A firm that hires out operating-theatre equipment needs a neurosurgical microscope on a wheeled floor stand. Its units move between hospitals every few weeks, are pushed over door sills and are set up by staff who may never have seen them before. They hang cameras and observers' tubes on the head, and it must then float in the surgeon's hand. When the surgeon lets go, the view must stay put, even in a power cut. A burnt-out lamp must not stop an operation, and the dead lamp must be within reach without stripping covers.

The maker machines and assembles hospital equipment in small runs. It can put at most €50,000 into any one tool, and two fitters with a hoist build each unit.

| Need | Target or limit |
|---|---|
| Output | 200 a year |
| Factory cost | €60,000 |
| Accessories at the tube mount | 0 to 12.2 kg, balanced without handling weights |
| Reach, stand's turning axis to head's axis | at least 1,700 mm |
| Floor taken by base and castors | 950 × 950 mm |
| Parked height | passes a 2,100 mm doorway |
| Mass without accessories | 320 kg |
| Locked head, accidental push | holds against 30 N |
| Pull on a handle | 100 N without damage |
| Head movement | turn 480°, side tilt ±45°, inclination −25° to +105° |
| Working distance | 250 to 500 mm |
| Zoom | at least 5:1 |
| Foot force to park | 120 N |
| Mains | 230 V, 1,600 W, one socket |
| Monitor | 29 inch, 11 kg, VESA 100 |
| Electrical safety | IEC 60601-1 |

## Design

**An arm meant to float with any load**

The reach sets the skeleton. I put the main pivot 190 mm ahead of the swivel axis and 1,140 mm up, with an upright of 880 mm and a curved arm of 1,060 mm. Leaning 50° forward, that reaches 190 + 880 sin 50° + 1,060 = 1,924 mm.

A 12.2 kg accessory then puts 12.2 × 9.81 × 1.06 = 127 N m on the lift. Motors could carry that, but the surgeon would be steering gearboxes, and six servo axes would eat the €60,000. Gas springs have to be reset for each load, and they fade in hire use. I choose an unpowered arm balanced by weights, with a bought holding brake or clutch on each of the six head axes. All six hold without current. Loose discs would suit a hospital with its own technician, but not this customer, so small motors shift the weights.

One sliding weight is not enough. The load acts on the lift through the arm's 1,060 mm and on the lean through the upright's 880 mm, and each weight must move parallel to its own lever to balance in every pose. The lift needs 12.2 × 1.06 = 12.9 kg m. A 52 kg steel stack sliding 252 mm out from its balance with the head, along a lower link kept parallel to the arm, gives 13.1. The lean needs 12.2 × 0.88 = 10.7 kg m, and 16.5 kg over 670 mm gives 11.1. Inside the upright that block would be about 335 mm long, would block the cables and could not pass the main hub. It therefore runs on a separate beam, which lower link and lift crank keep parallel to the upright.

Both weights are moved by self-locking Tr12 × 2 screws. The heavy one needs 52 × 9.81 × sin 45° = 361 N of its drive's 1,100 N, the other at most 162 N of 300 N. Torque sleeves in the main axle tell the controller which way to trim. Because the moving weights also balance the head itself, the lower link can be a light aluminium casting with no fixed iron.

**Forces in the linkage**

The rear link is worst off when nearly in line with the lower link. With about 40 kg at the tip, and taken right to the rubber buffer with the arm 21.5° up, it would pull 40 × 9.81 × 1.06 × cos 21.5° / (0.26 × sin 18.5°), about 4.7 kN. Each end gets an aligning needle bearing of 17 kN static capacity. The elbow pin is 30 mm alloy steel: 5 kN at 50 mm from the upright's face gives 94 MPa. The arm hangs beside the upright and twists it, so a 3 mm plate on 24 screws closes the casting into a box.

Two rods, one along the upright and one inside the curved tube, keep the head's hanger plumb. A free pendulum would swing, and a motor would need power. The rods run on ball bearings, so that the locked head has little play.

The stand's brakes hold 72 N m. At the head that is 72 / 1.06 = 68 N on the lift, 82 N on the lean, but only 72 / 1.92 = 37 N on the swivel at full reach, and about 32 N if the push lands on the eyepieces, 0.3 m further out. A full accessory load hung on before trimming would overcome the lift brake alone, so with the upright vertical and the arm level a plunger pins upright and lower link together during the change, and both brakes share the 127 N m. That is only 144 N m, and a forgotten plunger drops the arm: lift and lean brake must each hold the full load alone, with a margin to be worked out, and will weigh more. The model that follows has neither these brakes nor the changes called for below; its release waits for them all.

**Turning about the view**

A plain side-tilt pivot at the carrier's lower shaft, 324 mm above the head's centre, would carry the view 324 × sin 45° = 229 mm aside. Two stacked links and a yoke make the head swing about a point inside itself instead. Three motor slides bring its mass centre back to the axes when tubes are added. Side tilt and inclination each have a 13 N m clutch in front of a 16 N m self-locking fine drive. A lost-motion ring gives the head's rotation 540°, which a single pin and stop cannot.

For focus I move one f +150 lens above a fixed f −150 lens. Spacings of 60 and 30 mm focus at 225 and 600 mm, so nobody swaps objectives. Two moving lens pairs on separate motors give a 6:1 zoom; a cam would need its own precision tooling.

**Standing, parking, and one socket**

A balanced linkage puts its weight on the main pivot in every pose, 190 mm from the base's centre. Even with the castors turned inward, the wheels stand 300 − 48 = 252 mm out. The base is grey iron, so its mass sits low. One pedal locks all four castors through Bowden cables. Trodden just outside the skirt, 74 mm from its pivot, it would take 4 × 100 N × 25 / 74 = 135 N. So a neck carries the tread out to 125 mm and beyond: 4 × 100 N × 25 / 125 = 80 N at the foot, before the cables' friction.

Two 400 W xenon lamps stand above and below a motorised changer, and a hinged door with a quarter-turn latch exposes both. All mains parts turn with the column, so no cable crosses the swivel. The light guide and leads run through upright and arm to a rotary joint under the hanger. At most other joints they hang in loops between fixed eyes or grommets.

**Making 200 a year**

Column, upright, housings, lower link and yoke are A356 sand castings with drafted faces; only seats, joint faces and holes are machined. Die-casting dies for these sizes would break the tool limit. Most carrier and optics parts are milled from plate. The covers of base and counterweights are vacuum-formed ABS, which needs one-sided tools, draft and generous radii. Moulds go only to smaller pieces full of detail, such as the head's covers and the grips. Bearings, brakes, drives, lamps, prisms and lenses are bought.

The fitters set the castors, pedal unit and spindle in the base, lower the turret and column over it, then hang the upright and the curved arm. The lower link is completed with its counterweight on the bench and hoisted in. A prop must carry it until the head hangs; the brakes can't. Trim beam, carrier and head follow, then the loom, balance calibration and monitor. The ball bearings are greased for life.

**Against the brief**

- Output: the processes suit 200 a year; whether the two fitters' hours do is to be worked out.
- Cost: not costed. The unpowered axes, sand castings and formed covers serve it. Parts and hours must be added up, and each mould and forming tool priced against the €50,000.
- Accessories: on top of the two binoculars, the arm reaches it by calculation, 13.1 and 11.1 kg m against 12.9 and 10.7, but a head 0.2 kg heavier than estimated would use up the lift's margin. The head must be weighed and the stack's outward travel lengthened to suit. With both binoculars off, the weights reach the end of their travel almost 3 kg short. That misses the bare mount: the lean's weight needs more inward travel. The steel stack has the rear link's pivot in its way, so it must be lighter and run further out, and whether it then clears the deck is to be checked. The head's three slides are to be tested with real accessories.
- Reach: met, 1,924 mm.
- Floor: met, 856 mm with all castors turned outward.
- Doorway: met, about 1,955 mm with the upright leaning right back, the arm 5.5° up and the head inclined.
- Door sills: not shown. The castors' cable deflectors hang 10 mm above the floor and catch on anything higher; the buyer must name the highest sill, and they must be raised to clear it.
- Mass: missed. I estimate 364 kg; the moving weights and the iron base are the price of balance and stability. Will the buyer accept it, and what stronger brakes add?
- 30 N push: met on lean and lift. On the swivel the brake's rating leaves about 32 N at the eyepieces at full reach, so thin a margin that it is to be tested, as are the head's own axes; any that slips needs a stronger brake or clutch.
- 100 N pull: the left grip's arm sees 76 MPa at its root; the rest of the path is to be tested.
- Head movement: each axis alone meets it, with 540°, ±50° and −30° to +120°. Combined, it is missed. From about 20° of side tilt with the head well inclined, a grip or the rear tube can meet the yoke or carrier, and the rear tube may have to be folded down past 50° of inclination. Grips, rear tube and yoke must be reshaped until the full ranges clear together.
- Working distance and zoom: met, 225 to 600 mm and 6:1.
- Foot force: to be tested on the tread, missed on part of the neck. The tread takes at most 80 N plus whatever the cables' friction adds, which may be half as much again. The neck, bare for some 35 mm in front of the release pedal, takes up to 112 N before friction, and 112 × 1.5 = 168 N if friction adds that half. The tread stands 44 mm out past the bumpers, where it can be knocked. A guard must keep feet off the neck and knocks off the tread.
- Mains: met. Both lamps and the 24 V supply total 1,300 W of output, about 1,530 W at 85 % efficiency, and only one lamp burns at a time.
- Lamp failure: a second lamp and changer are fitted; the changeover time is to be tested. The door's switch stops both lamps, so the dead one has to wait until the operation is over. While a lamp burns, its supply drives a bolt into the latch's stud, lest opening the door darken an operation. It stops a hasty turn, not a forced one: at 500 MPa its 2.5 mm tip bends at 2.5³ / 6 × 500 = 1,300 N mm, or 1.3 N m, which a hand on the key can exceed. Bolt and stud must be thickened until it can't.
- Monitor: size and VESA 100 are met. The tilt hinge carries at most 11 × 9.81 × 0.106 = 11 N m of its 25 N m; arms and post are to be worked out for 11 kg at full stretch.
- IEC 60601-1: to be tested, as is set-up by staff new to the stand. Tipping on a slope is to be worked out first.

Other weak spots remain. Lean and lift share their room, so rubber buffers and a skid end some poses before the stops do. The monitor can be swung against the upright, so its arm's stops must be set closer. A lasting stall of the weight motor would overheat its driver until the thermal cut-out trips; the controller must cut the current sooner.

design.py (build123d, millimetres) builds the pieces and their assembly, and ends with product, the parts list, where each made piece names the folder of its shop programs. Its other words: bodies: what moves as one, the first standing still; joins: how the copies of a body hold; joints: a tree, each at 0 in the pose drawn; stops: copies that meet at the end of a range; loops: pins that close a linkage; couples: gears, screws, belts and cables; followers: pushed along until they touch; cables: drawn only; order: each copy with the way it comes from, and how far; show: about six seconds of the product at work; along: threaded on before the wire is fixed; pushed: stays until it is moved on; slings: cloth or cord fast to two bodies; yearly: how many are made in a year; spec: the ratings, loads, sizes and flows of such a product; drives: what moves each axis; tools: tool points with their payload; unit: two parts of one bought reducer or screw. Part 1 of 9:

FILE: design.py
"""Overhead neurosurgical microscope on a counterbalanced floor stand."""

import math
from functools import cache
from typing import NamedTuple

from build123d import *


# ---------------------------------------------------------------- skeleton

BASE_TURN = -11  # the base, seen from the column
AXLE_X, AXLE_Z = -190, 1140  # main pivot
UPRIGHT, LOWER = 880, 490  # the upright arm above and below the main pivot
ARM, TAIL = 1060, 260  # the curved arm before and behind the elbow
ARM_Y = 85  # plane of curved arm, rear link and counterweight
LEVEL_ARM, TIE_ARM = 55, 85  # levers of the two levelling parallelograms
TIE_LEAN = 5  # the second lever leans forward to the middle of the lift
HEAD_DROP = 644  # from the tip pivot down to where the head's three axes meet
LEAN, LIFT, HEAD_TURN, INCLINE = 45.5, 10.5, -45, 4
SWIVEL_MAX, LEAN_MAX, TURN_MAX, TILT_MAX = 172, 50, 270, 50
LIFT_MIN, LIFT_MAX = -45, 35
STRAIGHT, FOLDED = 161.5, 45  # the rear link, seen from the lower link, where it meets its buffers
INCLINE_MIN, INCLINE_MAX = -30, 120
DRAFT, MOULD_DRAFT = 1.5, 0.6  # sand castings, injection mouldings
LEAD_IN = 0.5  # chamfer on seats and shaft ends
TILT_PIN = 8  # the stop pins of side tilt, inclination and monitor arm

WORLD = Location()
BASE = Rot(0, 0, BASE_TURN)
AXLE = Pos(AXLE_X, 0, AXLE_Z)
UP = AXLE * Rot(0, 90 - LEAN, 0)
CRANK = AXLE * Rot(0, LIFT, 0)
ELBOW = Pos((UP * Pos(-UPRIGHT, ARM_Y, 0)).position)
BOOM = ELBOW * Rot(0, LIFT, 0)
LOW = Pos((UP * Pos(LOWER, ARM_Y, 0)).position) * Rot(0, LIFT, 0)
REAR = Pos((BOOM * Pos(TAIL, 0, 0)).position) * Rot(0, 90 - LEAN, 0)
TIP = Pos((BOOM * Pos(-ARM, 0, 0)).position)
CARRIER = TIP * Pos(0, 0, -HEAD_DROP) * Rot(0, 0, HEAD_TURN)
HEAD = CARRIER * Rot(INCLINE, 0, 0)
OPTICS = HEAD * Pos(24, -4, -24)  # the optics hang with their mass centre on the axes

# ---------------------------------------------------------------- sketches and features

CUT, KEEP = Mode.SUBTRACT, Mode.INTERSECT
FACING = {"+z": Rot(0, 0, 0), "-z": Rot(180, 0, 0), "+y": Rot(-90, 0, 0), "-y": Rot(90, 0, 0), "+x": Rot(0, 90, 0), "-x": Rot(0, -90, 0)}
PITCH = {3: 0.5, 4: 0.7, 5: 0.8, 6: 1, 8: 1.25, 10: 1.5, 12: 1.75, 16: 2}
CLEARANCE = {2.9: 3.4, 3: 3.4, 4: 4.5, 5: 5.5, 6: 6.6, 8: 9, 10: 11, 12: 13.5}
CAP_HEAD = {3: 5.5, 4: 7, 5: 8.5, 6: 10, 8: 13, 10: 16, 12: 18}  # ISO 4762
SHOULDER = {8: (10, 16, 7, 13), 10: (12, 18, 9, 16), 12: (16, 24, 11, 18)}  # ISO 7379: shoulder, head, its height, thread
TAPPING_PILOT = 2.3


def point(axis, level, spot=(0, 0)):
    """Sketches across x are (y, z), across y (x, z), across z (x, y)."""
    xyz = list(spot)
    xyz.insert("xyz".index(axis), level)
    return Vector(*xyz)


def facing(way, level=0, spot=(0, 0)):
    """A place whose z points that way."""
    return Pos(point(way[1], level, spot)) * FACING[way]


def taper(length, draft=MOULD_DRAFT):
    return length * math.tan(math.radians(draft))


def polar(radius, angle, centre=(0, 0)):
    return centre[0] + radius * math.cos(math.radians(angle)), centre[1] + radius * math.sin(math.radians(angle))


def circle_of(count, diameter, first=0, centre=(0, 0)):
    return [polar(diameter / 2, first + 360 * k / count, centre) for k in range(count)]


def grid(firsts, seconds):
    return [(a, b) for a in firsts for b in seconds]


def corner(before, at, after, radius):
    """Start, middle and end of the arc that rounds a corner."""
    u, v = (before - at).normalized(), (after - at).normalized()
    half = math.radians(u.get_angle(v)) / 2
    reach = radius / math.tan(half)
    return at + u * reach, at + (u + v).normalized() * (radius / math.sin(half) - radius), at + v * reach


def closed(turns):
    """A sketch bounded by arcs (start, middle, end) and the straights between them."""
    with BuildSketch() as sketch:
        with BuildLine():
            for (start, middle, end), following in zip(turns, turns[1:] + turns[:1]):
                if (end - start).length > 1e-6:
                    ThreePointArc(start, middle, end)
                if (following[0] - end).length > 1e-6:
                    Line(end, following[0])
        make_face()
    return sketch.sketch


def contour(*corners):
    """A polygon of (a, b) or (a, b, corner radius)."""
    at = [Vector(*c[:2]) for c in corners]
    return closed([corner(at[k - 1], at[k], at[(k + 1) % len(at)], c[2]) if c[2:] and c[2] else (at[k],) * 3 for k, c in enumerate(corners)])


def belt(*wheels):
    """The outline of a belt laid anticlockwise round circles (a, b, radius); a negative radius is a hollow."""
    def heading(p, q):
        return math.degrees(math.atan2(q[1] - p[1], q[0] - p[0]) + math.asin((p[2] - q[2]) / math.dist(p[:2], q[:2])))
    turns = []
    for k, wheel in enumerate(wheels):
        come, go = heading(wheels[k - 1], wheel), heading(wheel, wheels[(k + 1) % len(wheels)])
        sweep = (go - come) % 360 - (360 if wheel[2] < 0 else 0)
        turns.append(tuple(Vector(*polar(wheel[2], come - 90 + sweep * f, wheel)) for f in (0, 0.5, 1)))
    return closed(turns)


def rect(a0, a1, b0, b1, radius=0):
    return contour((a0, b0, radius), (a1, b0, radius), (a1, b1, radius), (a0, b1, radius))


def discs(diameter, *spots):
    with BuildSketch() as sketch:
        with Locations(*(spots or [(0, 0)])):
            Circle(diameter / 2)
    return sketch.sketch


def hexagon(flats):
    return contour(*circle_of(6, flats / math.cos(math.radians(30))))


def slot(width, start, end):
    return belt((*start, width / 2), (*end, width / 2))


def arc_slot(radius, first, last, pin, width):
    """An arc slot in which a pin of that diameter runs from the first angle to the last."""
    play = math.degrees((width - pin) / 2 / radius)
    with BuildSketch() as sketch:
        with BuildLine(mode=Mode.PRIVATE) as path:
            CenterArc((0, 0), radius, first + play, last - first - 2 * play)
        SlotArc(path.wire(), width)
    return sketch.sketch


def inset(shape, by):
    with BuildSketch() as sketch:
        add(shape)
        offset(amount=-by)
    return sketch.sketch


def extrusion(axis, start, end, sketch, draft=0, edge=0):
    """A sketch extruded along an axis; it narrows by the draft toward the end, whose edge may be rounded."""
    plane = {"x": Plane.YZ, "y": Plane.XZ, "z": Plane.XY}[axis].shift_origin((0, 0, 0))
    way = point(axis, 1 if end > start else -1)
    faces = [Pos(point(axis, start)) * (plane * face) for face in sketch.faces()]
    with BuildPart() as piece:
        for face in faces:
            extrude(face if face.normal_at().dot(way) > 0 else Face(face.wrapped.Reversed()), abs(end - start), dir=way, taper=draft)
        if edge:
            fillet([e for face in piece.faces().group_by(Axis((0, 0, 0), way))[-1] for e in face.outer_wire().edges()], edge)
    return piece.part


def prism(axis, start, end, sketch, mode=Mode.ADD, draft=0, edge=0):
    add(extrusion(axis, start, end, sketch, draft, edge), mode=mode)


def both_ways(axis, half, sketch, edge=0, draft=DRAFT):
    """A cast body, drafted both ways from its parting."""
    with BuildPart() as piece:
        for side in (half, -half):
            prism(axis, 0, side, sketch, draft=draft, edge=edge)
    return piece.part


def rod(axis, diameter, start, end, *spots, mode=Mode.ADD):
    prism(axis, start, end, discs(diameter, *spots), mode)


def bore(axis, diameter, start, end, *spots):
    rod(axis, diameter, start, end, *spots, mode=CUT)


def revolution(*profile):
    """A solid turned about z from (diameter, z) or (diameter, z, corner radius)."""
    with BuildPart() as piece:
        revolve(Plane.XZ * contour(*[(p[0] / 2, *p[1:]) for p in profile]), Axis.Z)
    return piece.part


def stepped(start, *steps, lead=LEAD_IN):
    """A profile through steps (diameter, to z), with a chamfer on each outer corner; a negative lead flares a bore's mouths."""
    profile, sizes = [], [None] + [d for d, _ in steps] + [None]
    for k, (d, end) in enumerate(steps):
        way = math.copysign(abs(lead), end - start)
        proud = [lead and (other is None or lead > 0 and other < d) for other in (sizes[k], sizes[k + 2])]
        profile += [(d - 2 * lead, start), (d, start + way)] if proud[0] else [(d, start)]
        profile += [(d, end - way), (d - 2 * lead, end)] if proud[1] else [(d, end)]
        start = end
    return profile


def turned(start, *steps, lead=LEAD_IN, mode=Mode.ADD):
    add(revolution((0, start), *stepped(start, *steps, lead=lead), (0, steps[-1][1])), mode=mode)


def bored(start, *steps, lead=LEAD_IN):
    turned(start, *steps, lead=-lead, mode=CUT)


def seat(place, diameter, depth, through=0, beyond=0):
    """A bore with a lead-in, down from a place; a smaller hole may go on beyond its shoulder."""
    rest = [(through, -depth), (through, -depth - beyond), (0, -depth - beyond)] if through else [(0, -depth)]
    add(place * revolution((0, 0), (diameter + 2 * LEAD_IN, 0), (diameter, -LEAD_IN), (diameter, -depth), *rest), mode=CUT)


def bearing_seat(place, number, depth, beyond=3):
    """An N7 seat (R6 for a needle bearing), with a shoulder for the outer ring."""
    seat(place, BEARINGS[number][1] - (NEEDLE_GRIP if number == NEEDLE else BEARING_GRIP), depth, BEARING_SHOULDERS[number], beyond)


def lofted(axis, rows):
    """A smooth body through sections (level, a0, a1, b0, b1, fullness); fullness 2 is an ellipse, 4 nearly square."""
    with BuildPart() as piece:
        sections = []
        for level, a0, a1, b0, b1, full in rows:
            swell = lambda v: math.copysign(abs(v) ** (2 / full), v)
            spots = [((a0 + a1 + (a1 - a0) * swell(c)) / 2, (b0 + b1 + (b1 - b0) * swell(s)) / 2) for c, s in circle_of(16, 2, 11.25)]
            sections.append(Face(Wire([Edge.make_spline([point(axis, level, p) for p in spots], periodic=True)])))
        loft(sections)
    return piece.part


def bent_path(corners):
    """A path through points (x, y, z) or (x, y, z, bend radius)."""
    at = [Vector(*c[:3]) for c in corners]
    with BuildLine() as path:
        last = at[0]
        for k in range(1, len(at) - 1):
            start, middle, end = corner(*at[k - 1:k + 2], corners[k][3])
            Line(last, start)
            ThreePointArc(start, middle, end)
            last = end
        Line(last, at[-1])
    return path.wire()


def bent_tube(corners, diameter, wall=0):
    with BuildPart() as piece:
        path = bent_path(corners)
        with BuildSketch(Plane(corners[0][:3], z_dir=Vector(*corners[1][:3]) - Vector(*corners[0][:3]))):
            Circle(diameter / 2)
            if wall:
                Circle(diameter / 2 - wall, mode=CUT)
        sweep(path=path)
    return piece.part


def folded(path, thickness):
    """The section of a sheet whose right-hand face follows (a, b) or (a, b, outside radius), turning left."""
    at = [Vector(*p[:2]) for p in path]
    normals = [Vector(0, 0, 1).cross((b - a).normalized()) for a, b in zip(at, at[1:])]
    inner = []
    for p, a, u, v in zip(path, at, normals[:1] + normals, normals + normals[-1:]):
        q = a + (u + v) * (thickness / (1 + u.dot(v)))
        inner.append((q.X, q.Y, p[2] - thickness if p[2:] else 0))
    return contour(*path, *inner[::-1])


class Screws(NamedTuple):
    """One set of screws: thread, length, what they pass before the thread bites, and where their heads bear."""
    size: float
    length: float
    grip: float
    places: list
    head: str = "cap"

    def within(self, *frames):
        return self._replace(places=[frame * place for frame in frames for place in self.places])


def screws(size, length, grip, frame, way, level, spots, head="cap"):
    return Screws(size, length, grip, [frame * facing(way, level, spot) for spot in spots], head)


def shoulder_screws(size, shoulder, frame, way, level, spots):
    return screws(size, shoulder + SHOULDER[size][3], shoulder, frame, way, level, spots, "shoulder")


def holes(fixing, frame, *profile):
    cutter = revolution((0, profile[0][1]), *profile, (0, profile[-1][1]))
    add([frame.inverse() * place * cutter for place in fixing.places], mode=CUT)


def drill(fixing, frame=WORLD, sink=0, diameter=None, over=1):
    """Clearance holes in the piece that stands at frame; sink is the height of a counterbore."""
    d, end = diameter or CLEARANCE[fixing.size], -fixing.grip - over
    if fixing.head == "sunk":
        top = [(2.25 * fixing.size, 0), (d, (d - 2.25 * fixing.size) / 2)]
    elif sink:
        wide = math.ceil((SHOULDER[fixing.size][1] if fixing.head == "shoulder" else CAP_HEAD[fixing.size]) + 1)
        top = [(wide, sink), (wide, 0), (d, 0)]
    else:
        top = [(d, over)]
    holes(fixing, frame, *top, (d, end))


def tap(fixing, frame=WORLD, through=0, over=1):
    """Tapped holes, or pilot holes for tapping screws; through is the thickness that the tap goes right through."""
    d, top = fixing.size, over - fixing.grip
    if fixing.head == "tapping":
        holes(fixing, frame, (TAPPING_PILOT, top), (TAPPING_PILOT, -fixing.length - 1))
    elif through:
        holes(fixing, frame, (d, top), (d, -fixing.grip - through - 1))
    else:
        end, core = -fixing.length - math.ceil(1.5 * PITCH[d]), round(d - PITCH[d], 2)
        holes(fixing, frame, (d, top), (d, end), (core, end), (core, end - math.ceil(2 * PITCH[d])))


def tight(dowel_diameter):
    """The reamed hole that an m6 dowel is pressed into."""
    return round(dowel_diameter - (0.02 if dowel_diameter < 12 else 0.04), 2)


def spots_of(fixing, axis, frame=WORLD):
    return [tuple(v for name, v in zip("xyz", (frame.inverse() * place).position) if name != axis) for place in fixing.places]


# ---------------------------------------------------------------- standard and bought parts

# Shafts are k5 under their ball bearings and are drawn at the nominal size
NEEDLE, NEEDLE_GRIP = "PNA 17/35", 0.04  # an aligning needle roller bearing, 17 kN static
BEARINGS = {6010: (50, 80, 16), 6906: (30, 47, 9), 6805: (25, 37, 7), 6003: (17, 35, 10), 6001: (12, 28, 8), 6000: (10, 26, 8), NEEDLE: (17, 35, 16)}
BEARING_SHOULDERS, BEARING_GRIP = {6010: 73, 6906: 42, 6805: 34, 6003: 31, 6001: 24, 6000: 22, NEEDLE: 31}, 0.02
NEEDLE_SLEEVE_D = BEARINGS[NEEDLE][0] + BEARING_GRIP  # n6: the inner ring is pressed on
KEYS = {50: (14, 9, 5.5, 36), 25: (8, 5, 3, 20), 22: (6, 6, 3.5, 20)}  # DIN 6885 by shaft: width, height, depth in the shaft, usual length
LOCK_NUTS = {50: (70, 11), 25: (38, 7)}  # KM10 and KM5
CLINCH_HOLE = 5.4
CIRCLIP_T, CIRCLIP_GROOVE, CIRCLIP_PLAY = 2.5, (83.5, 2.65), 0.05  # DIN 472 for an 80 mm bore: ring, groove, and the end play that it is picked for


@cache
def screw(size, length, head="cap"):
    with BuildPart() as piece:
        wide, high = {"cap": (CAP_HEAD.get(size), size), "button": (1.9 * size, 0.55 * size), "tapping": (5.5, 2.4), "sunk": (2.24 * size, 0), "set": (size, 0),
                      "shoulder": SHOULDER.get(size, (0, 0, 0))[1:3]}[head]
        shank = [(size, 0)]
        if head == "shoulder":
            shoulder, thread = SHOULDER[size][0], SHOULDER[size][3]
            shank = [(size, thread - length), (shoulder, thread - length), (shoulder, 0)]
        crown = {"sunk": [(size, (size - wide) / 2), (wide, 0)], "set": [(size, 0)],
                 "button": [*shank, (wide, 0), (wide, 0.15 * high), (0.8 * wide, 0.65 * high), (0.45 * wide, high)]}.get(head, [*shank, (wide, 0), (wide, 0.9 * high), (0.9 * wide, high)])
        add(revolution((0, -length), (0.8 * size, -length), (size, 0.1 * size - length), *crown, (0, high)))
        prism("z", high, high - 0.4 * size, hexagon(size * (0.75 if head in ("cap", "shoulder") else 0.55)), CUT)
    return piece.part


def fastener(fixing):
    return screw(fixing.size, fixing.length, fixing.head)


@cache
def tube(inner, outer, length, lead=0):
    with BuildPart() as piece:
        turned(0, (outer, length), lead=lead)
        if inner:
            bored(0, (inner, length), lead=lead)
    return piece.part


def dowel(diameter, length):
    return tube(0, diameter, length, LEAD_IN)


@cache
def bush(inner, outer, length, flange=0):
    """A wrapped bush, oversize until it is pressed in; its flange is 1 thick and lies on z = 0."""
    with BuildPart() as piece:
        turned(0, *[(flange, 1)] * bool(flange), (outer + 0.04, length), lead=0)
        bore("z", inner + 0.04, 0, length)
    return piece.part


def race(number):
    inner, outer, _ = BEARINGS[number]
    return round(inner + 0.32 * (outer - inner), 1)


def inner_ring(number):
    return tube(BEARINGS[number][0], race(number), BEARINGS[number][2])


@cache
def outer_ring(number):
    inner, outer, width = BEARINGS[number]
    seal, gap = outer + inner - race(number), race(number) + 0.1
    return revolution((gap, 0.3), (seal, 0.3), (seal, 0), (outer, 0), (outer, width), (seal, width), (seal, width - 0.3), (gap, width - 0.3))


@cache
def key(shaft, length=0):
    """A parallel key in the +x side of a shaft along z."""
    width, height, depth, usual = KEYS[shaft]
    reach = ((length or usual) - width) / 2
    return extrusion("x", shaft / 2 - depth, shaft / 2 - depth + height, slot(width, (0, -reach), (0, reach)))


def keyway(shaft):
    width, height, depth, _ = KEYS[shaft]
    return rect(0, shaft / 2 - depth + height + 0.3, -width / 2, width / 2)


@cache
def lock_nut(thread):
    outer, height = LOCK_NUTS[thread]
    with BuildPart() as piece:
        add(revolution((thread, 0), (thread + 0.45 * (outer - thread), 0), (outer, 0.3 * height), (outer, height), (thread, height)))
        for k in range(4):
            prism("z", 0, height, Rot(0, 0, 90 * k) * rect(outer / 2 - 2, outer, -2.5, 2.5), CUT)
    return piece.part


@cache
def circlip():
    """It lies on z = 0, against an outer ring."""
    outer = CIRCLIP_GROOVE[0]
    lugs = [polar(outer / 2 - 4.5, angle) for angle in (-24, 24)]
    gap = contour((0, 0), polar(outer, -24), polar(outer, 24))
    return extrusion("z", 0, CIRCLIP_T, discs(outer) - discs(outer - 11, (1.5, 0)) - gap + discs(8, *lugs) - discs(3, *lugs))


def circlip_groove():
    diameter, width = CIRCLIP_GROOVE
    flank = CIRCLIP_T + CIRCLIP_PLAY
    return extrusion("z", flank - width, flank, discs(diameter))


@cache
def clinch_nut():
    return revolution((4, -0.9), (CLINCH_HOLE, -0.9), (CLINCH_HOLE, 0), (7.9, 0), (7.9, 2), (4, 2))


@cache
def pillar(size, length):
    """A hexagon spacer: a stud below z = 0, tapped at the top."""
    with BuildPart() as piece:
        prism("z", 0, length, hexagon(round(1.6 * size + 0.6)))
        rod("z", size, -2 * size, 0)
        bore("z", size, length - 2.4 * size, length)
    return piece.part


LOOM_EYE_REACH = 18  # from a loom eye's seat to its middle


@cache
def loom_eye():
    """A screw-in eye round the loom, which runs along x."""
    with BuildPart() as piece:
        turned(-5, (6, 0), (9, 6), lead=0)
        rod("x", 29, -5, 5, (0, LOOM_EYE_REACH))
        bore("x", 22, -5, 5, (0, LOOM_EYE_REACH))
    return piece.part


class Brake(NamedTuple):
    """A permanent-magnet brake: it holds without current, and its coil frees it. Its flange stands on z = 0."""
    shaft: float
    body: float
    flange: float
    pitch_circle: float
    screw: float
    flange_t: float
    height: float
    hub: tuple  # diameter, from, to
    disc: float


STAND_BRAKE = Brake(50, 130, 156, 143, 6, 6, 30, (68, -3, 42), 11)
HEAD_BRAKE = Brake(25, 66, 68, 56, 3, 3, 20, (33.5, 0, 30), 8)
CLUTCH_BRAKE = HEAD_BRAKE._replace(shaft=22, body=68, flange=69)


def brake_screws(brake, *frames):
    length = {6: 16, 3: 8}[brake.screw]
    return screws(brake.screw, length, brake.flange_t, WORLD, "+z", brake.flange_t, circle_of(4, brake.pitch_circle, 45)).within(*frames)


@cache
def brake_magnet(brake):
    with BuildPart() as piece:
        turned(0, (brake.flange, brake.flange_t), (brake.body, brake.height))
        bore("z", brake.hub[0] + 1, 0, brake.height)
        drill(brake_screws(brake, WORLD), sink=brake.height)
    return piece.part


@cache
def brake_armature(brake):
    hub, start, end = brake.hub
    nose = brake.shaft * 1.16
    with BuildPart() as piece:
        turned(start, (nose, start + 1), (hub, brake.height), (brake.body, brake.height + brake.disc), (nose, end), lead=0)
        bored(start, (brake.shaft, end))
        prism("z", start, end, keyway(brake.shaft), CUT)
        bore("z", CAP_HEAD[brake.screw] + 1.5, brake.height, end, *circle_of(8, brake.pitch_circle))  # the way to the magnet's screws
    return piece.part


# ---------------------------------------------------------------- base

BASE_HALF, CASTOR_HALF = 345, 300
WHEEL_D, TYRE, TRAIL, CASTOR_WIDTH, CASTOR_TOP = 150, 4, 48, 70, 170
FRAME_TOP, BOSS_BOTTOM, BOSS_TOP, BELLY_BOTTOM, BELLY_DRAFT, FRAME_WALL = 214, 200, 245, 32, 10, 8
SKIRT_BOTTOM, SKIRT_Y, SKIRT_DRAFT, SKIN = 163, 296, 3, 3
BUMPER_OUT, BUMPER_HEIGHT, BUMPER_WIDTH = 6, 16, 120
APRON = BASE * Pos(0, -SKIRT_Y, SKIRT_BOTTOM) * Rot(-SKIRT_DRAFT, 0, 0)
CASTOR_SPOTS = grid((-CASTOR_HALF, CASTOR_HALF), (-CASTOR_HALF, CASTOR_HALF))
CASTORS = [BASE * Pos(spot) for spot in CASTOR_SPOTS]
WHEEL_AXLE = facing("+y", 0, (-TRAIL, WHEEL_D / 2))
# The pedal pulls four Bowden cables, which lock wheel and swivel of all four castors: 4 x 100 N on a crank of 25, trodden at least 125 from the pivot
LOCK_Y, LOCK_HALF, LOCK_BOTTOM = -236, 21, 58
PEDAL_Z, RELEASE_Z, PEDAL_T = 116, 148, 10
RELEASE_PIVOT, RELEASE_SWING = (LOCK_Y - 12, RELEASE_Z - 4), 12
PEDAL_ARM = (22, 14)
PEDAL_PIVOT, PEDAL_SWING = (LOCK_Y + 12, PEDAL_Z - PEDAL_ARM[1] / 2), 20
BOWDEN_D, BOWDEN_Z, BOWDEN_OUTLET = 4, FRAME_TOP + 8, (0, LOCK_Y + 14)  # the cables lie on the frame, under its cover
BOWDEN_INLETS = grid((19 - CASTOR_HALF, CASTOR_HALF - 19), (-CASTOR_HALF, CASTOR_HALF))
SPINDLE_FLANGE, SPINDLE_FLANGE_TOP, SWIVEL_STOP_R = 110, 261, 86
IRON_DOWEL_HOLE = 11.97  # grey iron bears no tighter fit; the deck above keeps the dowel in

CASTOR_BOLTS = screws(12, 50, 30, BASE, "+z", CASTOR_TOP + 30, CASTOR_SPOTS)
SPINDLE_SCREWS = screws(10, 25, 6, BASE, "+z", BOSS_TOP + 6, circle_of(6, 86))
LOCK_SCREWS = screws(6, 55, FRAME_TOP - CASTOR_TOP, BASE, "+z", FRAME_TOP, grid((-11, 11), (LOCK_Y,)))
PEDAL_SCREWS = screws(6, 20, 10, BASE, "-z", PEDAL_Z - 10, grid((-11, 11), (LOCK_Y - 42,)))
RELEASE_SCREWS = screws(4, 12, 5, BASE, "+z", RELEASE_Z + 5, grid((-11, 11), (LOCK_Y - 40,)))
BASE_COVER_SCREWS = screws(5, 12, SKIN, BASE, "+z", BOSS_TOP + SKIN, circle_of(4, 2 * SWIVEL_STOP_R, 45), "button")
FIXED_STOP, MOVING_STOP = BASE * Pos(SWIVEL_STOP_R, 0, 229), Pos(-SWIVEL_STOP_R, 0, 252)


def four_ways(*quarter):
    """Corners of the first quarter, anticlockwise, mirrored into the other three."""
    half = [*quarter, *[(-x, y, r) for x, y, r in quarter[::-1]]]
    return half + [(-x, -y, r) for x, y, r in half]


BELLY = four_ways((226, 150, 45), (160, 268, 45))
DRAINS = [(-150, 0), (150, 0), (0, 170)]


@cache
def base_outside():
    leg = belt((120, 120, 46), (CASTOR_HALF, CASTOR_HALF, 31))
    plan = inset(inset(contour(*BELLY) + [Rot(0, 0, 90 * k) * leg for k in range(4)], -20), 20)
    with BuildPart() as piece:
        prism("z", CASTOR_TOP, FRAME_TOP, plan, draft=DRAFT)
        prism("z", CASTOR_TOP, BELLY_BOTTOM, contour(*BELLY), draft=BELLY_DRAFT)
        prism("z", FRAME_TOP, BOSS_TOP, discs(210), draft=5)
        prism("z", BELLY_BOTTOM, CASTOR_TOP, rect(-LOCK_HALF - 5, LOCK_HALF + 5, -300, LOCK_Y + LOCK_HALF + 5, 6), CUT, draft=DRAFT)
    return piece.part


@cache
def base_room():
    """A tub, crossed by the legs' ribs, which carry the spindle's boss.."""
    inside = inset(contour(*BELLY), FRAME_WALL)
    with BuildPart() as piece:
        prism("z", CASTOR_TOP, BELLY_BOTTOM + FRAME_WALL, inside, draft=BELLY_DRAFT, edge=8)
        prism("z", CASTOR_TOP, FRAME_TOP + 30, inside, draft=DRAFT)
        prism("z", 140, 300, Sketch() + [Rot(0, 0, a) * rect(-400, 400, -11, 11) for a in (45, 135)], CUT)
        bore("z", 216, BOSS_BOTTOM, 300)
        prism("z", 0, 300, rect(-38, 38, -300, LOCK_Y + LOCK_HALF + 17, 12), CUT)
    return piece.part


@cache
def make_base_frame():
    with BuildPart() as piece:
        add(base_outside())
        add(base_room(), mode=CUT)
        seat(facing("+z", BOSS_TOP), 60, 6)
        drill(CASTOR_BOLTS, BASE, sink=15)
        drill(LOCK_SCREWS, BASE)
        bore("z", 14, CASTOR_TOP, FRAME_TOP, BOWDEN_OUTLET)
        bore("z", 6, CASTOR_TOP, FRAME_TOP, *BOWDEN_INLETS)
        bore("z", IRON_DOWEL_HOLE, BOSS_TOP - 18, BOSS_TOP, (SWIVEL_STOP_R, 0))
        bore("z", 8, BELLY_BOTTOM, BELLY_BOTTOM + FRAME_WALL, *DRAINS)
        for fixing in (SPINDLE_SCREWS, BASE_COVER_SCREWS):
            tap(fixing, BASE)
    return piece.part


@cache
def base_cover_form(wall, bottom=SKIRT_BOTTOM):
    """The cover's outside, or with a wall the tool that it is formed over."""
    draft, top, flat = SKIRT_DRAFT, BOSS_TOP + SKIN - wall, 2 * NOSE_R + 20
    plan = contour(*four_ways((250, 128, 190), (BASE_HALF, 262, 50), (BASE_HALF, BASE_HALF, 36), (258, BASE_HALF, 70), (150, SKIRT_Y, 200)))
    shrink = wall - (SKIRT_BOTTOM - bottom) * math.tan(math.radians(draft))
    with BuildPart() as piece:
        prism("z", bottom, top, inset(plan, shrink) if shrink else plan, draft=draft)
        add(Rot(0, 0, 90) * revolution((0, 0), (flat + 800, 0), (flat + 800, top - 20), (flat, top), (0, top)), mode=KEEP)
        fillet(piece.faces().filter_by(GeomType.CONE).sort_by(SortBy.AREA)[-1].edges().filter_by(lambda e: min(math.hypot(v.X, v.Y) for v in e.vertices()) > flat), 14 - wall)
        low, high = BASE_HALF + BUMPER_OUT - BUMPER_WIDTH + shrink, BASE_HALF + BUMPER_OUT - shrink
        for k in range(4):  # a bumper stands out round the end of each leg
            prism("z", bottom, SKIRT_BOTTOM + BUMPER_HEIGHT - wall, Rot(0, 0, 90 * k) * rect(low, high, low, high, 42 - shrink), draft=draft, edge=BUMPER_OUT - 0.5 - wall)
        scoop = revolution((0, -420), (2 * (40 + wall), -420), (2 * (40 + wall), 0), (0, 0))
        for k in range(4):  # a furrow runs out along each leg
            add(Rot(0, 0, 45 + 90 * k) * Pos(490, 0, BOSS_TOP + 16) * Rot(0, 94.8, 0) * scoop, mode=CUT)
    return piece.part


@cache
def make_base_cover():
    with BuildPart() as piece:
        add(base_cover_form(0))
        add(base_cover_form(SKIN, SKIRT_BOTTOM - 10), mode=CUT)
        bore("z", SPINDLE_FLANGE + 6, FRAME_TOP, SPINDLE_FLANGE_TOP)
        drill(BASE_COVER_SCREWS, BASE)
        bore("z", 14, FRAME_TOP, SPINDLE_FLANGE_TOP, (SWIVEL_STOP_R, 0))
    return piece.part


@cache
def make_pedal_apron():
    """The skirt dips round the release pedal."""
    with BuildPart() as piece:
        prism("y", -SKIN, 0, contour((-105, 12, 3), (-105, -4), (-60, -34, 60), (60, -34, 60), (105, -4), (105, 12, 3)))
        prism("y", -SKIN, 0, rect(-52, 52, -27, -3, 3), CUT)
    return piece.part


@cache
def castor_head():
    with BuildPart() as piece:
        turned(128, (20, CASTOR_TOP - 10), (54, CASTOR_TOP), lead=0)
        bore("z", 12, CASTOR_TOP - 26, CASTOR_TOP)
    return piece.part


@cache
def castor_fork():
    axle, half = (-TRAIL, WHEEL_D / 2), CASTOR_WIDTH / 2
    with BuildPart() as piece:
        prism("y", -13, 13, discs(WHEEL_D + 4, (-TRAIL, 81)))
        rod("z", 26, 110, 150)
        rod("z", 52, 149, CASTOR_TOP - 10)
        for x in (-TRAIL - 75, -TRAIL + 72):  # cable deflectors
            prism("y", -half, half, rect(x, x + 3, 10, 46))
        prism("y", -13, 13, rect(-TRAIL - 75, -TRAIL + 75, 36, 81))
        bore("z", 20.1, 127.9, CASTOR_TOP)
        bore("y", 16.1, -half, half, axle)
    return piece.part


@cache
def castor_wheels():
    half, rim = CASTOR_WIDTH / 2, WHEEL_D - 2 * TYRE
    side = [(16, 13.1), (30, 13.1), (30, 14), (rim, 14), (rim, half - 2), (52, half), (50, half - 1.5), (48, half)]
    return revolution((0, -half), *[(d, -z) for d, z in side[::-1]], *side, (0, half))


@cache
def castor_tyre():
    return revolution((WHEEL_D - 2 * TYRE, 14), (WHEEL_D, 14, 3), (WHEEL_D, CASTOR_WIDTH / 2 - 2, 3), (WHEEL_D - 2 * TYRE, CASTOR_WIDTH / 2 - 2))


def release_arm(angle, length):
    return slot(8, RELEASE_PIVOT, polar(length, 180 + angle, RELEASE_PIVOT))


def pedal_arm(angle, length):
    return slot(PEDAL_ARM[1], PEDAL_PIVOT, polar(length, 180 + angle, PEDAL_PIVOT))


@cache
def pedal_unit():
    half = PEDAL_ARM[0] / 2 + 0.2
    with BuildPart() as piece:
        prism("z", LOCK_BOTTOM, CASTOR_TOP, rect(-LOCK_HALF, LOCK_HALF, LOCK_Y - LOCK_HALF, LOCK_Y + LOCK_HALF, 4))
        prism("x", -half, half, pedal_arm(0, 45) + pedal_arm(PEDAL_SWING, 45) + discs(PEDAL_ARM[1] + 0.4, PEDAL_PIVOT), CUT)
        prism("x", -8.2, 8.2, release_arm(0, 20) + release_arm(RELEASE_SWING, 20) + discs(8.3, RELEASE_PIVOT), CUT)
        bore("x", 8.1, -LOCK_HALF, LOCK_HALF, PEDAL_PIVOT)
        bore("x", 5.1, -LOCK_HALF, LOCK_HALF, RELEASE_PIVOT)
        tap(LOCK_SCREWS, BASE)
    return piece.part


@cache
def release_lever():
    """Trodden down, it trips the pedal's latch, and the castors' springs draw the cables back."""
    with BuildPart() as piece:
        prism("x", -8, 8, release_arm(0, 20))
        prism("z", RELEASE_Z - 8, RELEASE_Z, rect(-18, 18, LOCK_Y - 50, LOCK_Y - LOCK_HALF - 3, 4))
        rod("x", 5, -LOCK_HALF, LOCK_HALF, RELEASE_PIVOT)
        tap(RELEASE_SCREWS, BASE, through=8)
    return piece.part


@cache
def pedal_lever():
    with BuildPart() as piece:
        prism("x", -PEDAL_ARM[0] / 2, PEDAL_ARM[0] / 2, pedal_arm(0, 40))
        prism("z", PEDAL_Z - PEDAL_ARM[1], PEDAL_Z, rect(-20, 20, LOCK_Y - 52, LOCK_Y - 28, 4))
        rod("x", 8, -LOCK_HALF, LOCK_HALF, PEDAL_PIVOT)
        drill(PEDAL_SCREWS, BASE, sink=5)
    return piece.part


@cache
def make_brake_pedal():
    with BuildPart() as piece:
        prism("z", PEDAL_Z, PEDAL_Z + PEDAL_T, contour((-28, -265, 4), (-28, -349, 12), (-90, -349, 8), (-84, -384, 16), (0, -400, 300),
                                                       (84, -384, 16), (90, -349, 8), (28, -349, 12), (28, -265, 4)))
        tap(PEDAL_SCREWS, BASE, through=PEDAL_T)
    return piece.part


@cache
def make_release_pedal():
    with BuildPart() as piece:
        prism("z", RELEASE_Z, RELEASE_Z + PEDAL_T, contour((-50, -267, 4), (-48, -308, 12), (0, -322, 100), (48, -308, 12), (50, -267, 4)))
        drill(RELEASE_SCREWS, BASE, sink=6)
    return piece.part


# ---------------------------------------------------------------- axis 1: swivel

DECK_Z, DECK_T = 268, 20
DECK_TOP = DECK_Z + DECK_T
SWIVEL_BEARINGS, RING_SPACER = (272, 320), 32
HUB_TOP = SWIVEL_BEARINGS[1] + 16 + 3
SWIVEL_BRAKE = facing("+z", HUB_TOP)
SWIVEL_NUT_Z = HUB_TOP + STAND_BRAKE.hub[2]
NOSE_R, NOSE_TOP, CAST_WALL = 110, 423, 5
SWIVEL_KEY = BASE * Pos(0, 0, HUB_TOP + 20)
HUB_SCREWS = screws(8, 40, DECK_T, WORLD, "-z", DECK_Z, circle_of(6, 130))
SWIVEL_BRAKE_SCREWS = brake_screws(STAND_BRAKE, SWIVEL_BRAKE)
AIR_INLETS, GRILLE_T = [(60, 240, -330, -225), (325, 420, -330, -140)], 1.5
GRILLE_SCREWS = screws(5, 12, GRILLE_T, WORLD, "-z", DECK_Z - GRILLE_T, [(52, -278), (282, -330), (282, -225), (428, -235)], "button")
NOSE_PILLARS = screws(5, 10, 0, WORLD, "+z", DECK_TOP, [(112, -72), (66, 58), (-28, -128), polar(88, 160)])
DECK_HORN = ((40, -20, 50), (170, -62, 30), (388, 17, 14))  # the counterweight's skid lands on it, or on the nose, before anything else meets
NOSE_SCREWS = screws(5, 12, CAST_WALL, WORLD, "+z", NOSE_TOP, spots_of(NOSE_PILLARS, "z"), "sunk")


@cache
def make_swivel_spindle():
    with BuildPart() as piece:
        top = SWIVEL_NUT_Z + 13
        turned(BOSS_TOP - 5, (59.95, BOSS_TOP), (SPINDLE_FLANGE, SPINDLE_FLANGE_TOP), (59, SWIVEL_BEARINGS[0]), (50, top))
        bored(BOSS_TOP - 5, (22, top))
        drill(SPINDLE_SCREWS, BASE, sink=11)
        add(BASE.inverse() * SWIVEL_KEY * key(50), mode=CUT)
    return piece.part


@cache
def make_swivel_hub():
    with BuildPart() as piece:
        turned(SWIVEL_BEARINGS[0], (99.7, DECK_TOP), (STAND_BRAKE.flange, HUB_TOP))
        bored(SWIVEL_BEARINGS[0], (80 - BEARING_GRIP, HUB_TOP - 3), (73, HUB_TOP))
        tap(HUB_SCREWS)
        tap(SWIVEL_BRAKE_SCREWS)
    return piece.part


def inner_spacer(number, length):
    """Between the inner rings of a pair, so that the lock nut clamps them and not the balls."""
    shaft = BEARINGS[number][0]
    return tube(shaft + 0.1, {6010: 58, 6805: 28.5, 6003: 22}[number], length, 0.3)


def make_bearing_spacer():
    return tube(72, 79.8, RING_SPACER, LEAD_IN)


@cache
def make_deck():
    with BuildPart() as piece:
        prism("z", DECK_Z, DECK_TOP, belt((0, 0, NOSE_R - 10), (60, -338, 20), (429, -338, 20), (439, -122, 10), (196, -92, -20)))
        prism("z", DECK_Z, DECK_TOP, belt((0, 0, NOSE_R - 11), (9, -298, 6), (60, -298, 6)))  # closes the way in under the front panel
        prism("z", DECK_Z, DECK_TOP, belt(*DECK_HORN) - belt((150, -22, 30), (300, 3, 6)))
        bore("z", 100, DECK_Z, DECK_TOP)
        prism("z", DECK_Z, DECK_TOP, Sketch() + [rect(*window, 20) for window in AIR_INLETS], CUT)
        tap(GRILLE_SCREWS, through=DECK_T)
        drill(HUB_SCREWS)
        drill(FOOT_SCREWS)
        bore("z", tight(12), DECK_Z, DECK_TOP, (-SWIVEL_STOP_R, 0))
        tap(NOSE_PILLARS, through=DECK_T)
    return piece.part


@cache
def nose_form(wall):
    plan = belt((0, 0, NOSE_R - wall), (28, -290, 34 - wall), (176, -140, 30 - wall))
    return extrusion("z", CABINET_Z, NOSE_TOP - wall, plan, DRAFT, 12 - wall)

@cache
def nose_room():
    with BuildPart() as piece:
        add(nose_form(CAST_WALL))
        prism("z", CABINET_Z, DECK_TOP + 2, inset(belt(*DECK_HORN), -3), draft=DRAFT)
        prism("z", CABINET_Z, NOSE_TOP + 1, contour((-0.5, INNER_Y + PANEL_FAR + 0.5), (-0.5, -294), (-20, -294), (-20, -330), (220, -330), (220, INNER_Y + PANEL_FAR + 0.5)))
    return piece.part


@cache
def nose_outside():
    with BuildPart() as piece:
        add(nose_form(0))
        prism("z", NOSE_TOP, NOSE_TOP + 1.5, discs(156), draft=10)
    return piece.part


@cache
def make_nose_cover():
    with BuildPart() as piece:
        add(nose_outside())
        add(nose_room(), mode=CUT)
        drill(NOSE_SCREWS)
    return piece.part


# ---------------------------------------------------------------- column and cabinet

CABINET_Z, CABINET_REAR, INNER_Y, PANEL_T, PANEL_FAR, FLANGE = 265, 474, -109, 2, 5, 22
DOOR_FRONT, DOOR_REAR, SIDE_Y, SIDE_SLANT = -308, 403, -407, 3
SEAM_Z, SEAM_RISE, SEAM_GAP = 940, 8, 1.5  # the hood's lower edge: its height in front, its slope, and the gap under it
COLUMN_Y, COLUMN_TOP, POST = -200, 1284, (183, -165)
COLUMN_RIB, COLUMN_RIB_X, COLUMN_RIB_Z = 8, (34, 165, 296), (312, 516, 720, 924, 1064, 1209, 1252)  # from the foot up to where the front rib ends
HOOD_Y, HOOD_CAP_D = -243, 110
PLATE_T, EAR_T, BUSH_LENGTH, PANEL_Z = 6, 3, 6, DECK_Z + 1
BAY_Y = COLUMN_Y - PLATE_T
TOUCH_WIDTH, TOUCH_HEIGHT, TOUCH_DEPTH = 276, 218, 60
TOUCH = Pos(341, INNER_Y, 1186) * Rot(0, 63, 0) * Rot(DRAFT, 0, 0) * Pos(0, -TOUCH_WIDTH / 2, 0) * Rot(0, 0, 90)
TOUCH_INLET = TOUCH * Pos(72, 0, 0)
LOOM_OUTLET, SWIVEL_LEAD, LEAN_LEAD, MONITOR_LEAD, BAY_LEAD = (-80, 1100), (100, 385), (AXLE_X + 78, AXLE_Z), (262, 1262), (100, 454)
LEAD_HOLES = [(24, LOOM_OUTLET), (12, SWIVEL_LEAD), (9, LEAN_LEAD), (12, MONITOR_LEAD)]
# The light guide is the loom's core, and meets the rotary joint on its axis; the other leads lie round it: diameter, and angle about the core
LIGHT_GUIDE_D, STRANDS = 8, {"power": (4, 0), "signal": (4, 72), "video": (3, 144), "weight": (5, 216), "trim": (4, 288)}
STRAND_SPOTS = {"light": (LIGHT_GUIDE_D, (0, 0)), **{name: (d, polar((LIGHT_GUIDE_D + d) / 2 + 0.3, angle)) for name, (d, angle) in STRANDS.items()}}
RAIL_D, RAIL_Y = 32, -440
RAIL_PATH = [(-14, -352, 988), (-58, RAIL_Y, 962, 52), (250, RAIL_Y, 1030, 2000), (598, RAIL_Y, 1046, 52), (598, -135, 1046, 52), (480, -135, 1046)]
RAIL_POSTS = [(120, 1001), (420, 1038)]
HOOKS, HOOK_NECK = [facing("-x", -2, (y, 968)) for y in (-140, -205)], (11, 8, 22)

FOOT_SCREWS = screws(10, 40, DECK_T, WORLD, "-z", DECK_Z, grid((70, 260), (-135, -178)))
PLATE_SCREWS = screws(5, 16, PLATE_T, WORLD, "-y", BAY_Y, grid((38, 292), (315, 516, 924)))
COLUMN_PANEL_SCREWS = screws(5, 16, PANEL_FAR, WORLD, "+y", INNER_Y + PANEL_FAR, [*grid((40, 290), (720, 924)), (165, 1211)], "button")
FRONT_PANEL_SCREWS = screws(4, 12, PANEL_FAR + PANEL_T, WORLD, "+y", INNER_Y + PANEL_FAR, grid((13,), (450, 680, 910)), "sunk")
REAR_PANEL_SCREWS = screws(4, 10, PANEL_FAR + PANEL_T, WORLD, "+y", INNER_Y + PANEL_FAR, grid((CABINET_REAR - 14,), (300, 640, 980)), "button")
SIDE = Pos(0, SIDE_Y, 0) * Rot(0, 0, SIDE_SLANT)
# The door swings on two hidden hinges for a lamp change, and a quarter-turn latch from the far side holds it shut
DOOR_GAP, DOOR_SWING, HINGE_BEHIND, HINGE_INSIDE, HINGE_NECK, HINGE_CRANK = 2, 90, 12, 8, 24, 25
DOOR_END = DOOR_REAR - DOOR_GAP
DOOR_HINGES = [SIDE * Pos(DOOR_REAR + HINGE_BEHIND, HINGE_INSIDE, z) for z in (400, 900)]
HINGE_HOLES = {"panel": grid((14,), (-22, 22)), "door": grid((-40,), (-22, 22))}
HINGE_STUDS = {side: [hinge * facing("+y", -HINGE_INSIDE, spot) for hinge in DOOR_HINGES for spot in spots] for side, spots in HINGE_HOLES.items()}
LATCH_SPOT, LATCH_D, LATCH_SLOT = (13, 600), 16, (8, 19)
LATCH = facing("+y", INNER_Y + PANEL_FAR, LATCH_SPOT)
# While a lamp burns, a solenoid holds a bolt in the latch's stud; it is drawn with the lamps out
BOLT_D, BOLT_STROKE, BOLT_HALF, BOLT_X = 2.5, 12, 10, 33
DOOR_BOLT = facing("-x", BOLT_X, (BAY_Y - BOLT_HALF, LATCH_SPOT[1]))
DOOR_BOLT_SCREWS = screws(3, 8, EAR_T, WORLD, "-y", BAY_Y - EAR_T, grid((BOLT_X + 18,), (LATCH_SPOT[1] - 16, LATCH_SPOT[1] + 16)))
DOOR_SWITCH = (13, 815)
DOOR_STUD = SIDE * facing("-x", DOOR_END, (14, 330))  # its earth
HOOD_SCREWS = screws(5, 16, PANEL_FAR, WORLD, "+y", INNER_Y + PANEL_FAR, [(-70, 1257), (250, 1304), (458, 1080), (11, 962)], "button")
BARREL_SCREWS = screws(5, 16, PANEL_FAR + 3, AXLE, "+y", INNER_Y + PANEL_FAR + 3, circle_of(3, 94, 210))
RAIL_SCREWS = screws(8, 20, CAST_WALL, WORLD, "+y", SIDE_Y + CAST_WALL, RAIL_POSTS)
RAIL_END_SCREW = screws(8, 25, 9, WORLD, "-x", RAIL_PATH[-1][0] - 11, [RAIL_PATH[-1][1:]])
TOUCH_CASE_SCREWS = screws(4, 8, 3, TOUCH, "+z", 3, grid((35, 110), (-70, 70)))
TOUCH_SCREWS = screws(2.9, 13, 3, TOUCH, "+z", TOUCH_DEPTH + 1, grid((-124, 124), (-95, 95)), "tapping")
POST_SCREW = screws(8, 40, 0, WORLD, "+y", POST[1] + 12.5 + 40, [(POST[0], COLUMN_TOP - 28)], "set")


def side_point(along, inward=0):
    return tuple((SIDE * Pos(along, inward, 0)).position)[:2]


FRONT_PANEL_PATH = [(FLANGE, INNER_Y), (0, INNER_Y, 4), (0, DOOR_FRONT, 4), (FLANGE, DOOR_FRONT)]
DOOR_PATH = [(FLANGE, DOOR_FRONT), (0, DOOR_FRONT, 4), (0, SIDE_Y, 80), (*side_point(DOOR_END), 4), side_point(DOOR_END, FLANGE)]
REAR_PANEL_PATH = [side_point(DOOR_REAR, FLANGE), (*side_point(DOOR_REAR), 4), (CABINET_REAR, SIDE_Y + CABINET_REAR * math.tan(math.radians(SIDE_SLANT)), 4),
                   (CABINET_REAR, INNER_Y, 4), (CABINET_REAR - FLANGE, INNER_Y)]


def panel_top(x):
    return SEAM_Z - SEAM_GAP + x * math.tan(math.radians(SEAM_RISE))


def below_seam(over=SEAM_GAP):
    return contour((-50, 200), (550, 200), (550, panel_top(550) + over), (-50, panel_top(-50) + over))


@cache
def column_casting(cored=True):
    """An open box with ribs."""
    outline = belt((AXLE_X, AXLE_Z, 64), (-14, 986, -40), (32, DECK_TOP + 2, 6), (298, DECK_TOP + 2, 6), (204, 1080, 100),
                   (243, 1230, -40), (193, COLUMN_TOP - 5, 10), (140, COLUMN_TOP - 5, 10))
    (before, behind), (under, over) = ([[at + side * COLUMN_RIB / 2 for at in ribs] for side in (-1, 1)] for ribs in (COLUMN_RIB_X, COLUMN_RIB_Z))
    pockets = [rect(behind[i], before[i + 1], over[k], under[k + 1], 24) for i, k in grid(range(2), range(3))]
    pockets += [rect(behind[0], before[2], over[3], under[4], 24),
                contour((behind[0], over[4], 14), (294, over[4], 14), (288, 1122, 60), (195, under[5], 14), (behind[0], under[5], 14)),
                contour((behind[0], over[5], 8), (163, over[5], 12), (163, 1274, 12), (behind[0], under[6], 8)),
                contour((-122, 1070, 14), (before[0], 1028, 14), (before[0], 1246, 14), (-122, 1208, 14))]
    with BuildPart() as piece:
        prism("y", INNER_Y, COLUMN_Y - 2, outline, draft=DRAFT)
        for pocket in pockets:
            prism("y", COLUMN_Y - 2, INNER_Y - 8, pocket, CUT, draft=DRAFT, edge=4)
        if cored:
            bore("y", 42, COLUMN_Y - 2, INNER_Y, (AXLE_X, AXLE_Z))
    return piece.part


@cache
def make_column():
    with BuildPart() as piece:
        add(column_casting())
        prism("y", COLUMN_Y, INNER_Y, rect(-300, 320, DECK_TOP, COLUMN_TOP), KEEP)
        seat(AXLE * facing("+y", INNER_Y), 50.08, INNER_Y - COLUMN_Y)
        add(AXLE_SHAFT * extrusion("z", COLUMN_Y, INNER_Y, keyway(50)), mode=CUT)
        bore("z", 25, COLUMN_TOP - 56, COLUMN_TOP, POST)
        tap(FOOT_SCREWS, through=34)
        for fixing in (PLATE_SCREWS, COLUMN_PANEL_SCREWS, BARREL_SCREWS):
            tap(fixing)
        for diameter, spot in LEAD_HOLES[:3]:
            bore("y", diameter, INNER_Y - 10, INNER_Y, spot)
        holes(POST_SCREW, WORLD, (9, 10), (9, -20), (8, -20), (8, -46))
    return piece.part


@cache
def hood_form(wall):
    """The crest over the main pivot, and the arched shoulder that roofs the cabinet."""
    crest = contour((-282, 1082, 70), (40, 986), (470, 986), (470, 1085, 30), (349, 1321, 30), (95, 1308, 1500), (-282, 1222, 92))
    plan = contour((-3, INNER_Y + 60), (2, SIDE_Y, 84), (CABINET_REAR - 1, SIDE_Y, 24), (CABINET_REAR + 5, INNER_Y + 60))
    arch = contour((-60, 860), (540, 860), (540, 1092), (215, 1086, 950), (-60, 996))
    with BuildPart() as shoulder:
        prism("z", 900, 1150, inset(plan, wall) if wall else plan)
        prism("y", INNER_Y, SIDE_Y - 10, inset(arch, wall) if wall else arch, KEEP, draft=5)
        roof = [f for f in shoulder.faces() if f.normal_at().Z > 0.5]
        fillet([e for f in roof for e in f.edges() if e.center().Y < INNER_Y - 1 and sum(e in g.edges() for g in roof) == 1], 14 - wall)
    with BuildPart() as piece:
        prism("y", INNER_Y, HOOD_Y + wall, inset(crest, wall) if wall else crest, draft=DRAFT, edge=20 - wall)
        add(shoulder.part)
        low, high, flare = -TOUCH_HEIGHT / 2 - wall, TOUCH_HEIGHT / 2 + 3 + wall, taper(500, 1.2)
        add(TOUCH * extrusion("z", -wall, 120, contour((200, low), (200, high), (-300, high + flare), (-300, low - flare))), mode=CUT)
    return piece.part


@cache
def hood_room():
    with BuildPart() as piece:
        add(hood_form(CAST_WALL))
        prism("y", INNER_Y, INNER_Y - 26, discs(26, *spots_of(HOOD_SCREWS, "y")), CUT)
        prism("y", HOOD_Y + 8, HOOD_Y, discs(HOOD_CAP_D + 10, (AXLE_X, AXLE_Z)), CUT)
        add(RAIL_END_SCREW.places[0] * extrusion("z", 0, -12, discs(30)), mode=CUT)
        add([hook * extrusion("z", -2, -13, discs(20)) for hook in HOOKS], mode=CUT)
        ledge = contour((80, SIDE_Y), (CABINET_REAR + 9, SIDE_Y), side_point(CABINET_REAR + 9, 6), side_point(80, 6))  # it roofs the slanting panels
        add(extrusion("z", 900, 1100, ledge) & extrusion("y", INNER_Y, SIDE_Y - 10, below_seam(SEAM_GAP + CAST_WALL)), mode=CUT)
        prism("y", INNER_Y, SIDE_Y - 10, below_seam())
        rod("z", 46, COLUMN_TOP - 5, 1330, POST)
    return piece.part


@cache
def hood_outside():
    with BuildPart() as piece:
        add(hood_form(0))
        prism("y", HOOD_Y, HOOD_Y + 3, discs(HOOD_CAP_D + 3, (AXLE_X, AXLE_Z)), CUT, draft=5)
    return piece.part


@cache
def make_hood():
    with BuildPart() as piece:
        add(hood_outside())
        add(hood_room(), mode=CUT)
        tap(HOOD_SCREWS)
        tap(TOUCH_CASE_SCREWS, through=CAST_WALL)
        drill(RAIL_SCREWS)
        drill(RAIL_END_SCREW, over=3)
        add([hook * extrusion("z", 2, -15, discs(8)) for hook in HOOKS], mode=CUT)
        add(TOUCH_INLET * extrusion("z", -12, 6, discs(22)), mode=CUT)
    return piece.part


def make_hood_cap():
    return revolution((0, 0), (HOOD_CAP_D, 0), (HOOD_CAP_D, 3), (HOOD_CAP_D - 3, 4.5), (0, 4.5))


@cache
def hook_blank():
    with BuildPart() as piece:
        turned(-12, (8.03, 0), (16, HOOK_NECK[2]), (17, 34))
    return piece.part


@cache
def make_hook():
    neck, start, end = HOOK_NECK
    with BuildPart() as piece:
        add(hook_blank())
        add(Pos(0, 0, start) * tube(neck, 20, end - start), mode=CUT)
    return piece.part


def panel(path, bottom):
    prism("z", bottom, 1100, folded(path, PANEL_T))
    prism("y", INNER_Y + 10, SIDE_Y - 10, below_seam(0), KEEP)


def latch_slots():
    (x, z), (wide, high) = LATCH_SPOT, LATCH_SLOT
    prism("y", DOOR_FRONT - PANEL_T, INNER_Y, slot(wide, (x, z - (high - wide) / 2), (x, z + (high - wide) / 2)), CUT)


def stud_holes(*places):
    add([place * tube(0, 4, PANEL_T + 1) for place in places], mode=CUT)


@cache
def make_air_grille():
    """It closes the cabinet from below, and keeps fingers out of the air inlets.."""
    gap = PANEL_T + 1
    rear, far = CABINET_REAR - gap, INNER_Y - gap - 0.5
    outline = contour((gap, -215, 4), (gap, SIDE_Y + gap, 77), (rear, SIDE_Y + gap + taper(rear, SIDE_SLANT), 3), (rear, far, 3), (315, far, 6), (315, -215, 6))
    slots = [slot(5, (x, y), (x, y + 72)) for x, y in grid(range(75, 230, 10), (-314,)) + grid(range(337, 410, 10), (-316, -226))]
    with BuildPart() as piece:
        prism("z", DECK_Z - GRILLE_T, DECK_Z, outline - slots)
        drill(GRILLE_SCREWS)
    return piece.part


@cache
def make_front_panel():
    with BuildPart() as piece:
        panel(FRONT_PANEL_PATH, DECK_TOP)
        drill(FRONT_PANEL_SCREWS, diameter=CLINCH_HOLE)
        latch_slots()
    return piece.part


@cache
def make_door():
    with BuildPart() as piece:
        panel(DOOR_PATH, PANEL_Z)
        latch_slots()
        stud_holes(DOOR_STUD, *HINGE_STUDS["door"])
    return piece.part


def hinge_leaf(start, end, side):
    skin = PANEL_T - HINGE_INSIDE
    prism("z", -30, 30, rect(start, end, skin, skin + EAR_T))
    bore("y", CLEARANCE[4], skin, skin + EAR_T, *HINGE_HOLES[side])


@cache
def hinge_foot():
    with BuildPart() as piece:
        hinge_leaf(-4, 22, "panel")
        prism("z", -10.1, 10.1, rect(-4, 5, -HINGE_INSIDE, 0), CUT)
        for side in (-1, 1):
            prism("z", 10.1 * side, 16 * side, belt((0, 0, 5), (*polar(7.7, HINGE_CRANK + DOOR_SWING + 21), 2.8)))
        prism("z", -16, 16, Rot(0, 0, HINGE_CRANK + DOOR_SWING) * rect(5.3, 9, EAR_T / 2, 4))  # the stop of the open door
        rod("z", 4, -16, 16)
    return piece.part


@cache
def hinge_neck():
    """A gooseneck: it reaches round the rear panel's flange."""
    inner, outer = HINGE_NECK - EAR_T / 2, HINGE_NECK + EAR_T / 2
    bow = (discs(2 * outer) - discs(2 * inner)) & contour((0, 0), polar(60, HINGE_CRANK), (0, 60), (-60, 0))
    arm = Rot(0, 0, HINGE_CRANK) * rect(0, outer, -EAR_T / 2, EAR_T / 2)
    with BuildPart() as piece:
        hinge_leaf(-52, -inner, "door")
        prism("z", -10, 10, bow + arm + discs(8) + rect(-outer, -inner, PANEL_T - HINGE_INSIDE, 0))
        bore("z", 4.1, -10, 10)
    return piece.part


def door_contact():
    """The reed switch on the front panel, and its magnet on the door."""
    return extrusion("z", 0, 6, rect(-6, 6, -15, 15, 1))


def door_bolt_body():
    with BuildPart() as piece:
        prism("z", -40, 0, rect(-12, 12, -BOLT_HALF, BOLT_HALF, 2))
        prism("z", -28, -8, rect(-20, 20, BOLT_HALF - EAR_T, BOLT_HALF))
        turned(-34, (12.1, -6), (5.05, 0), lead=0, mode=CUT)
        drill(DOOR_BOLT_SCREWS, DOOR_BOLT)
    return piece.part
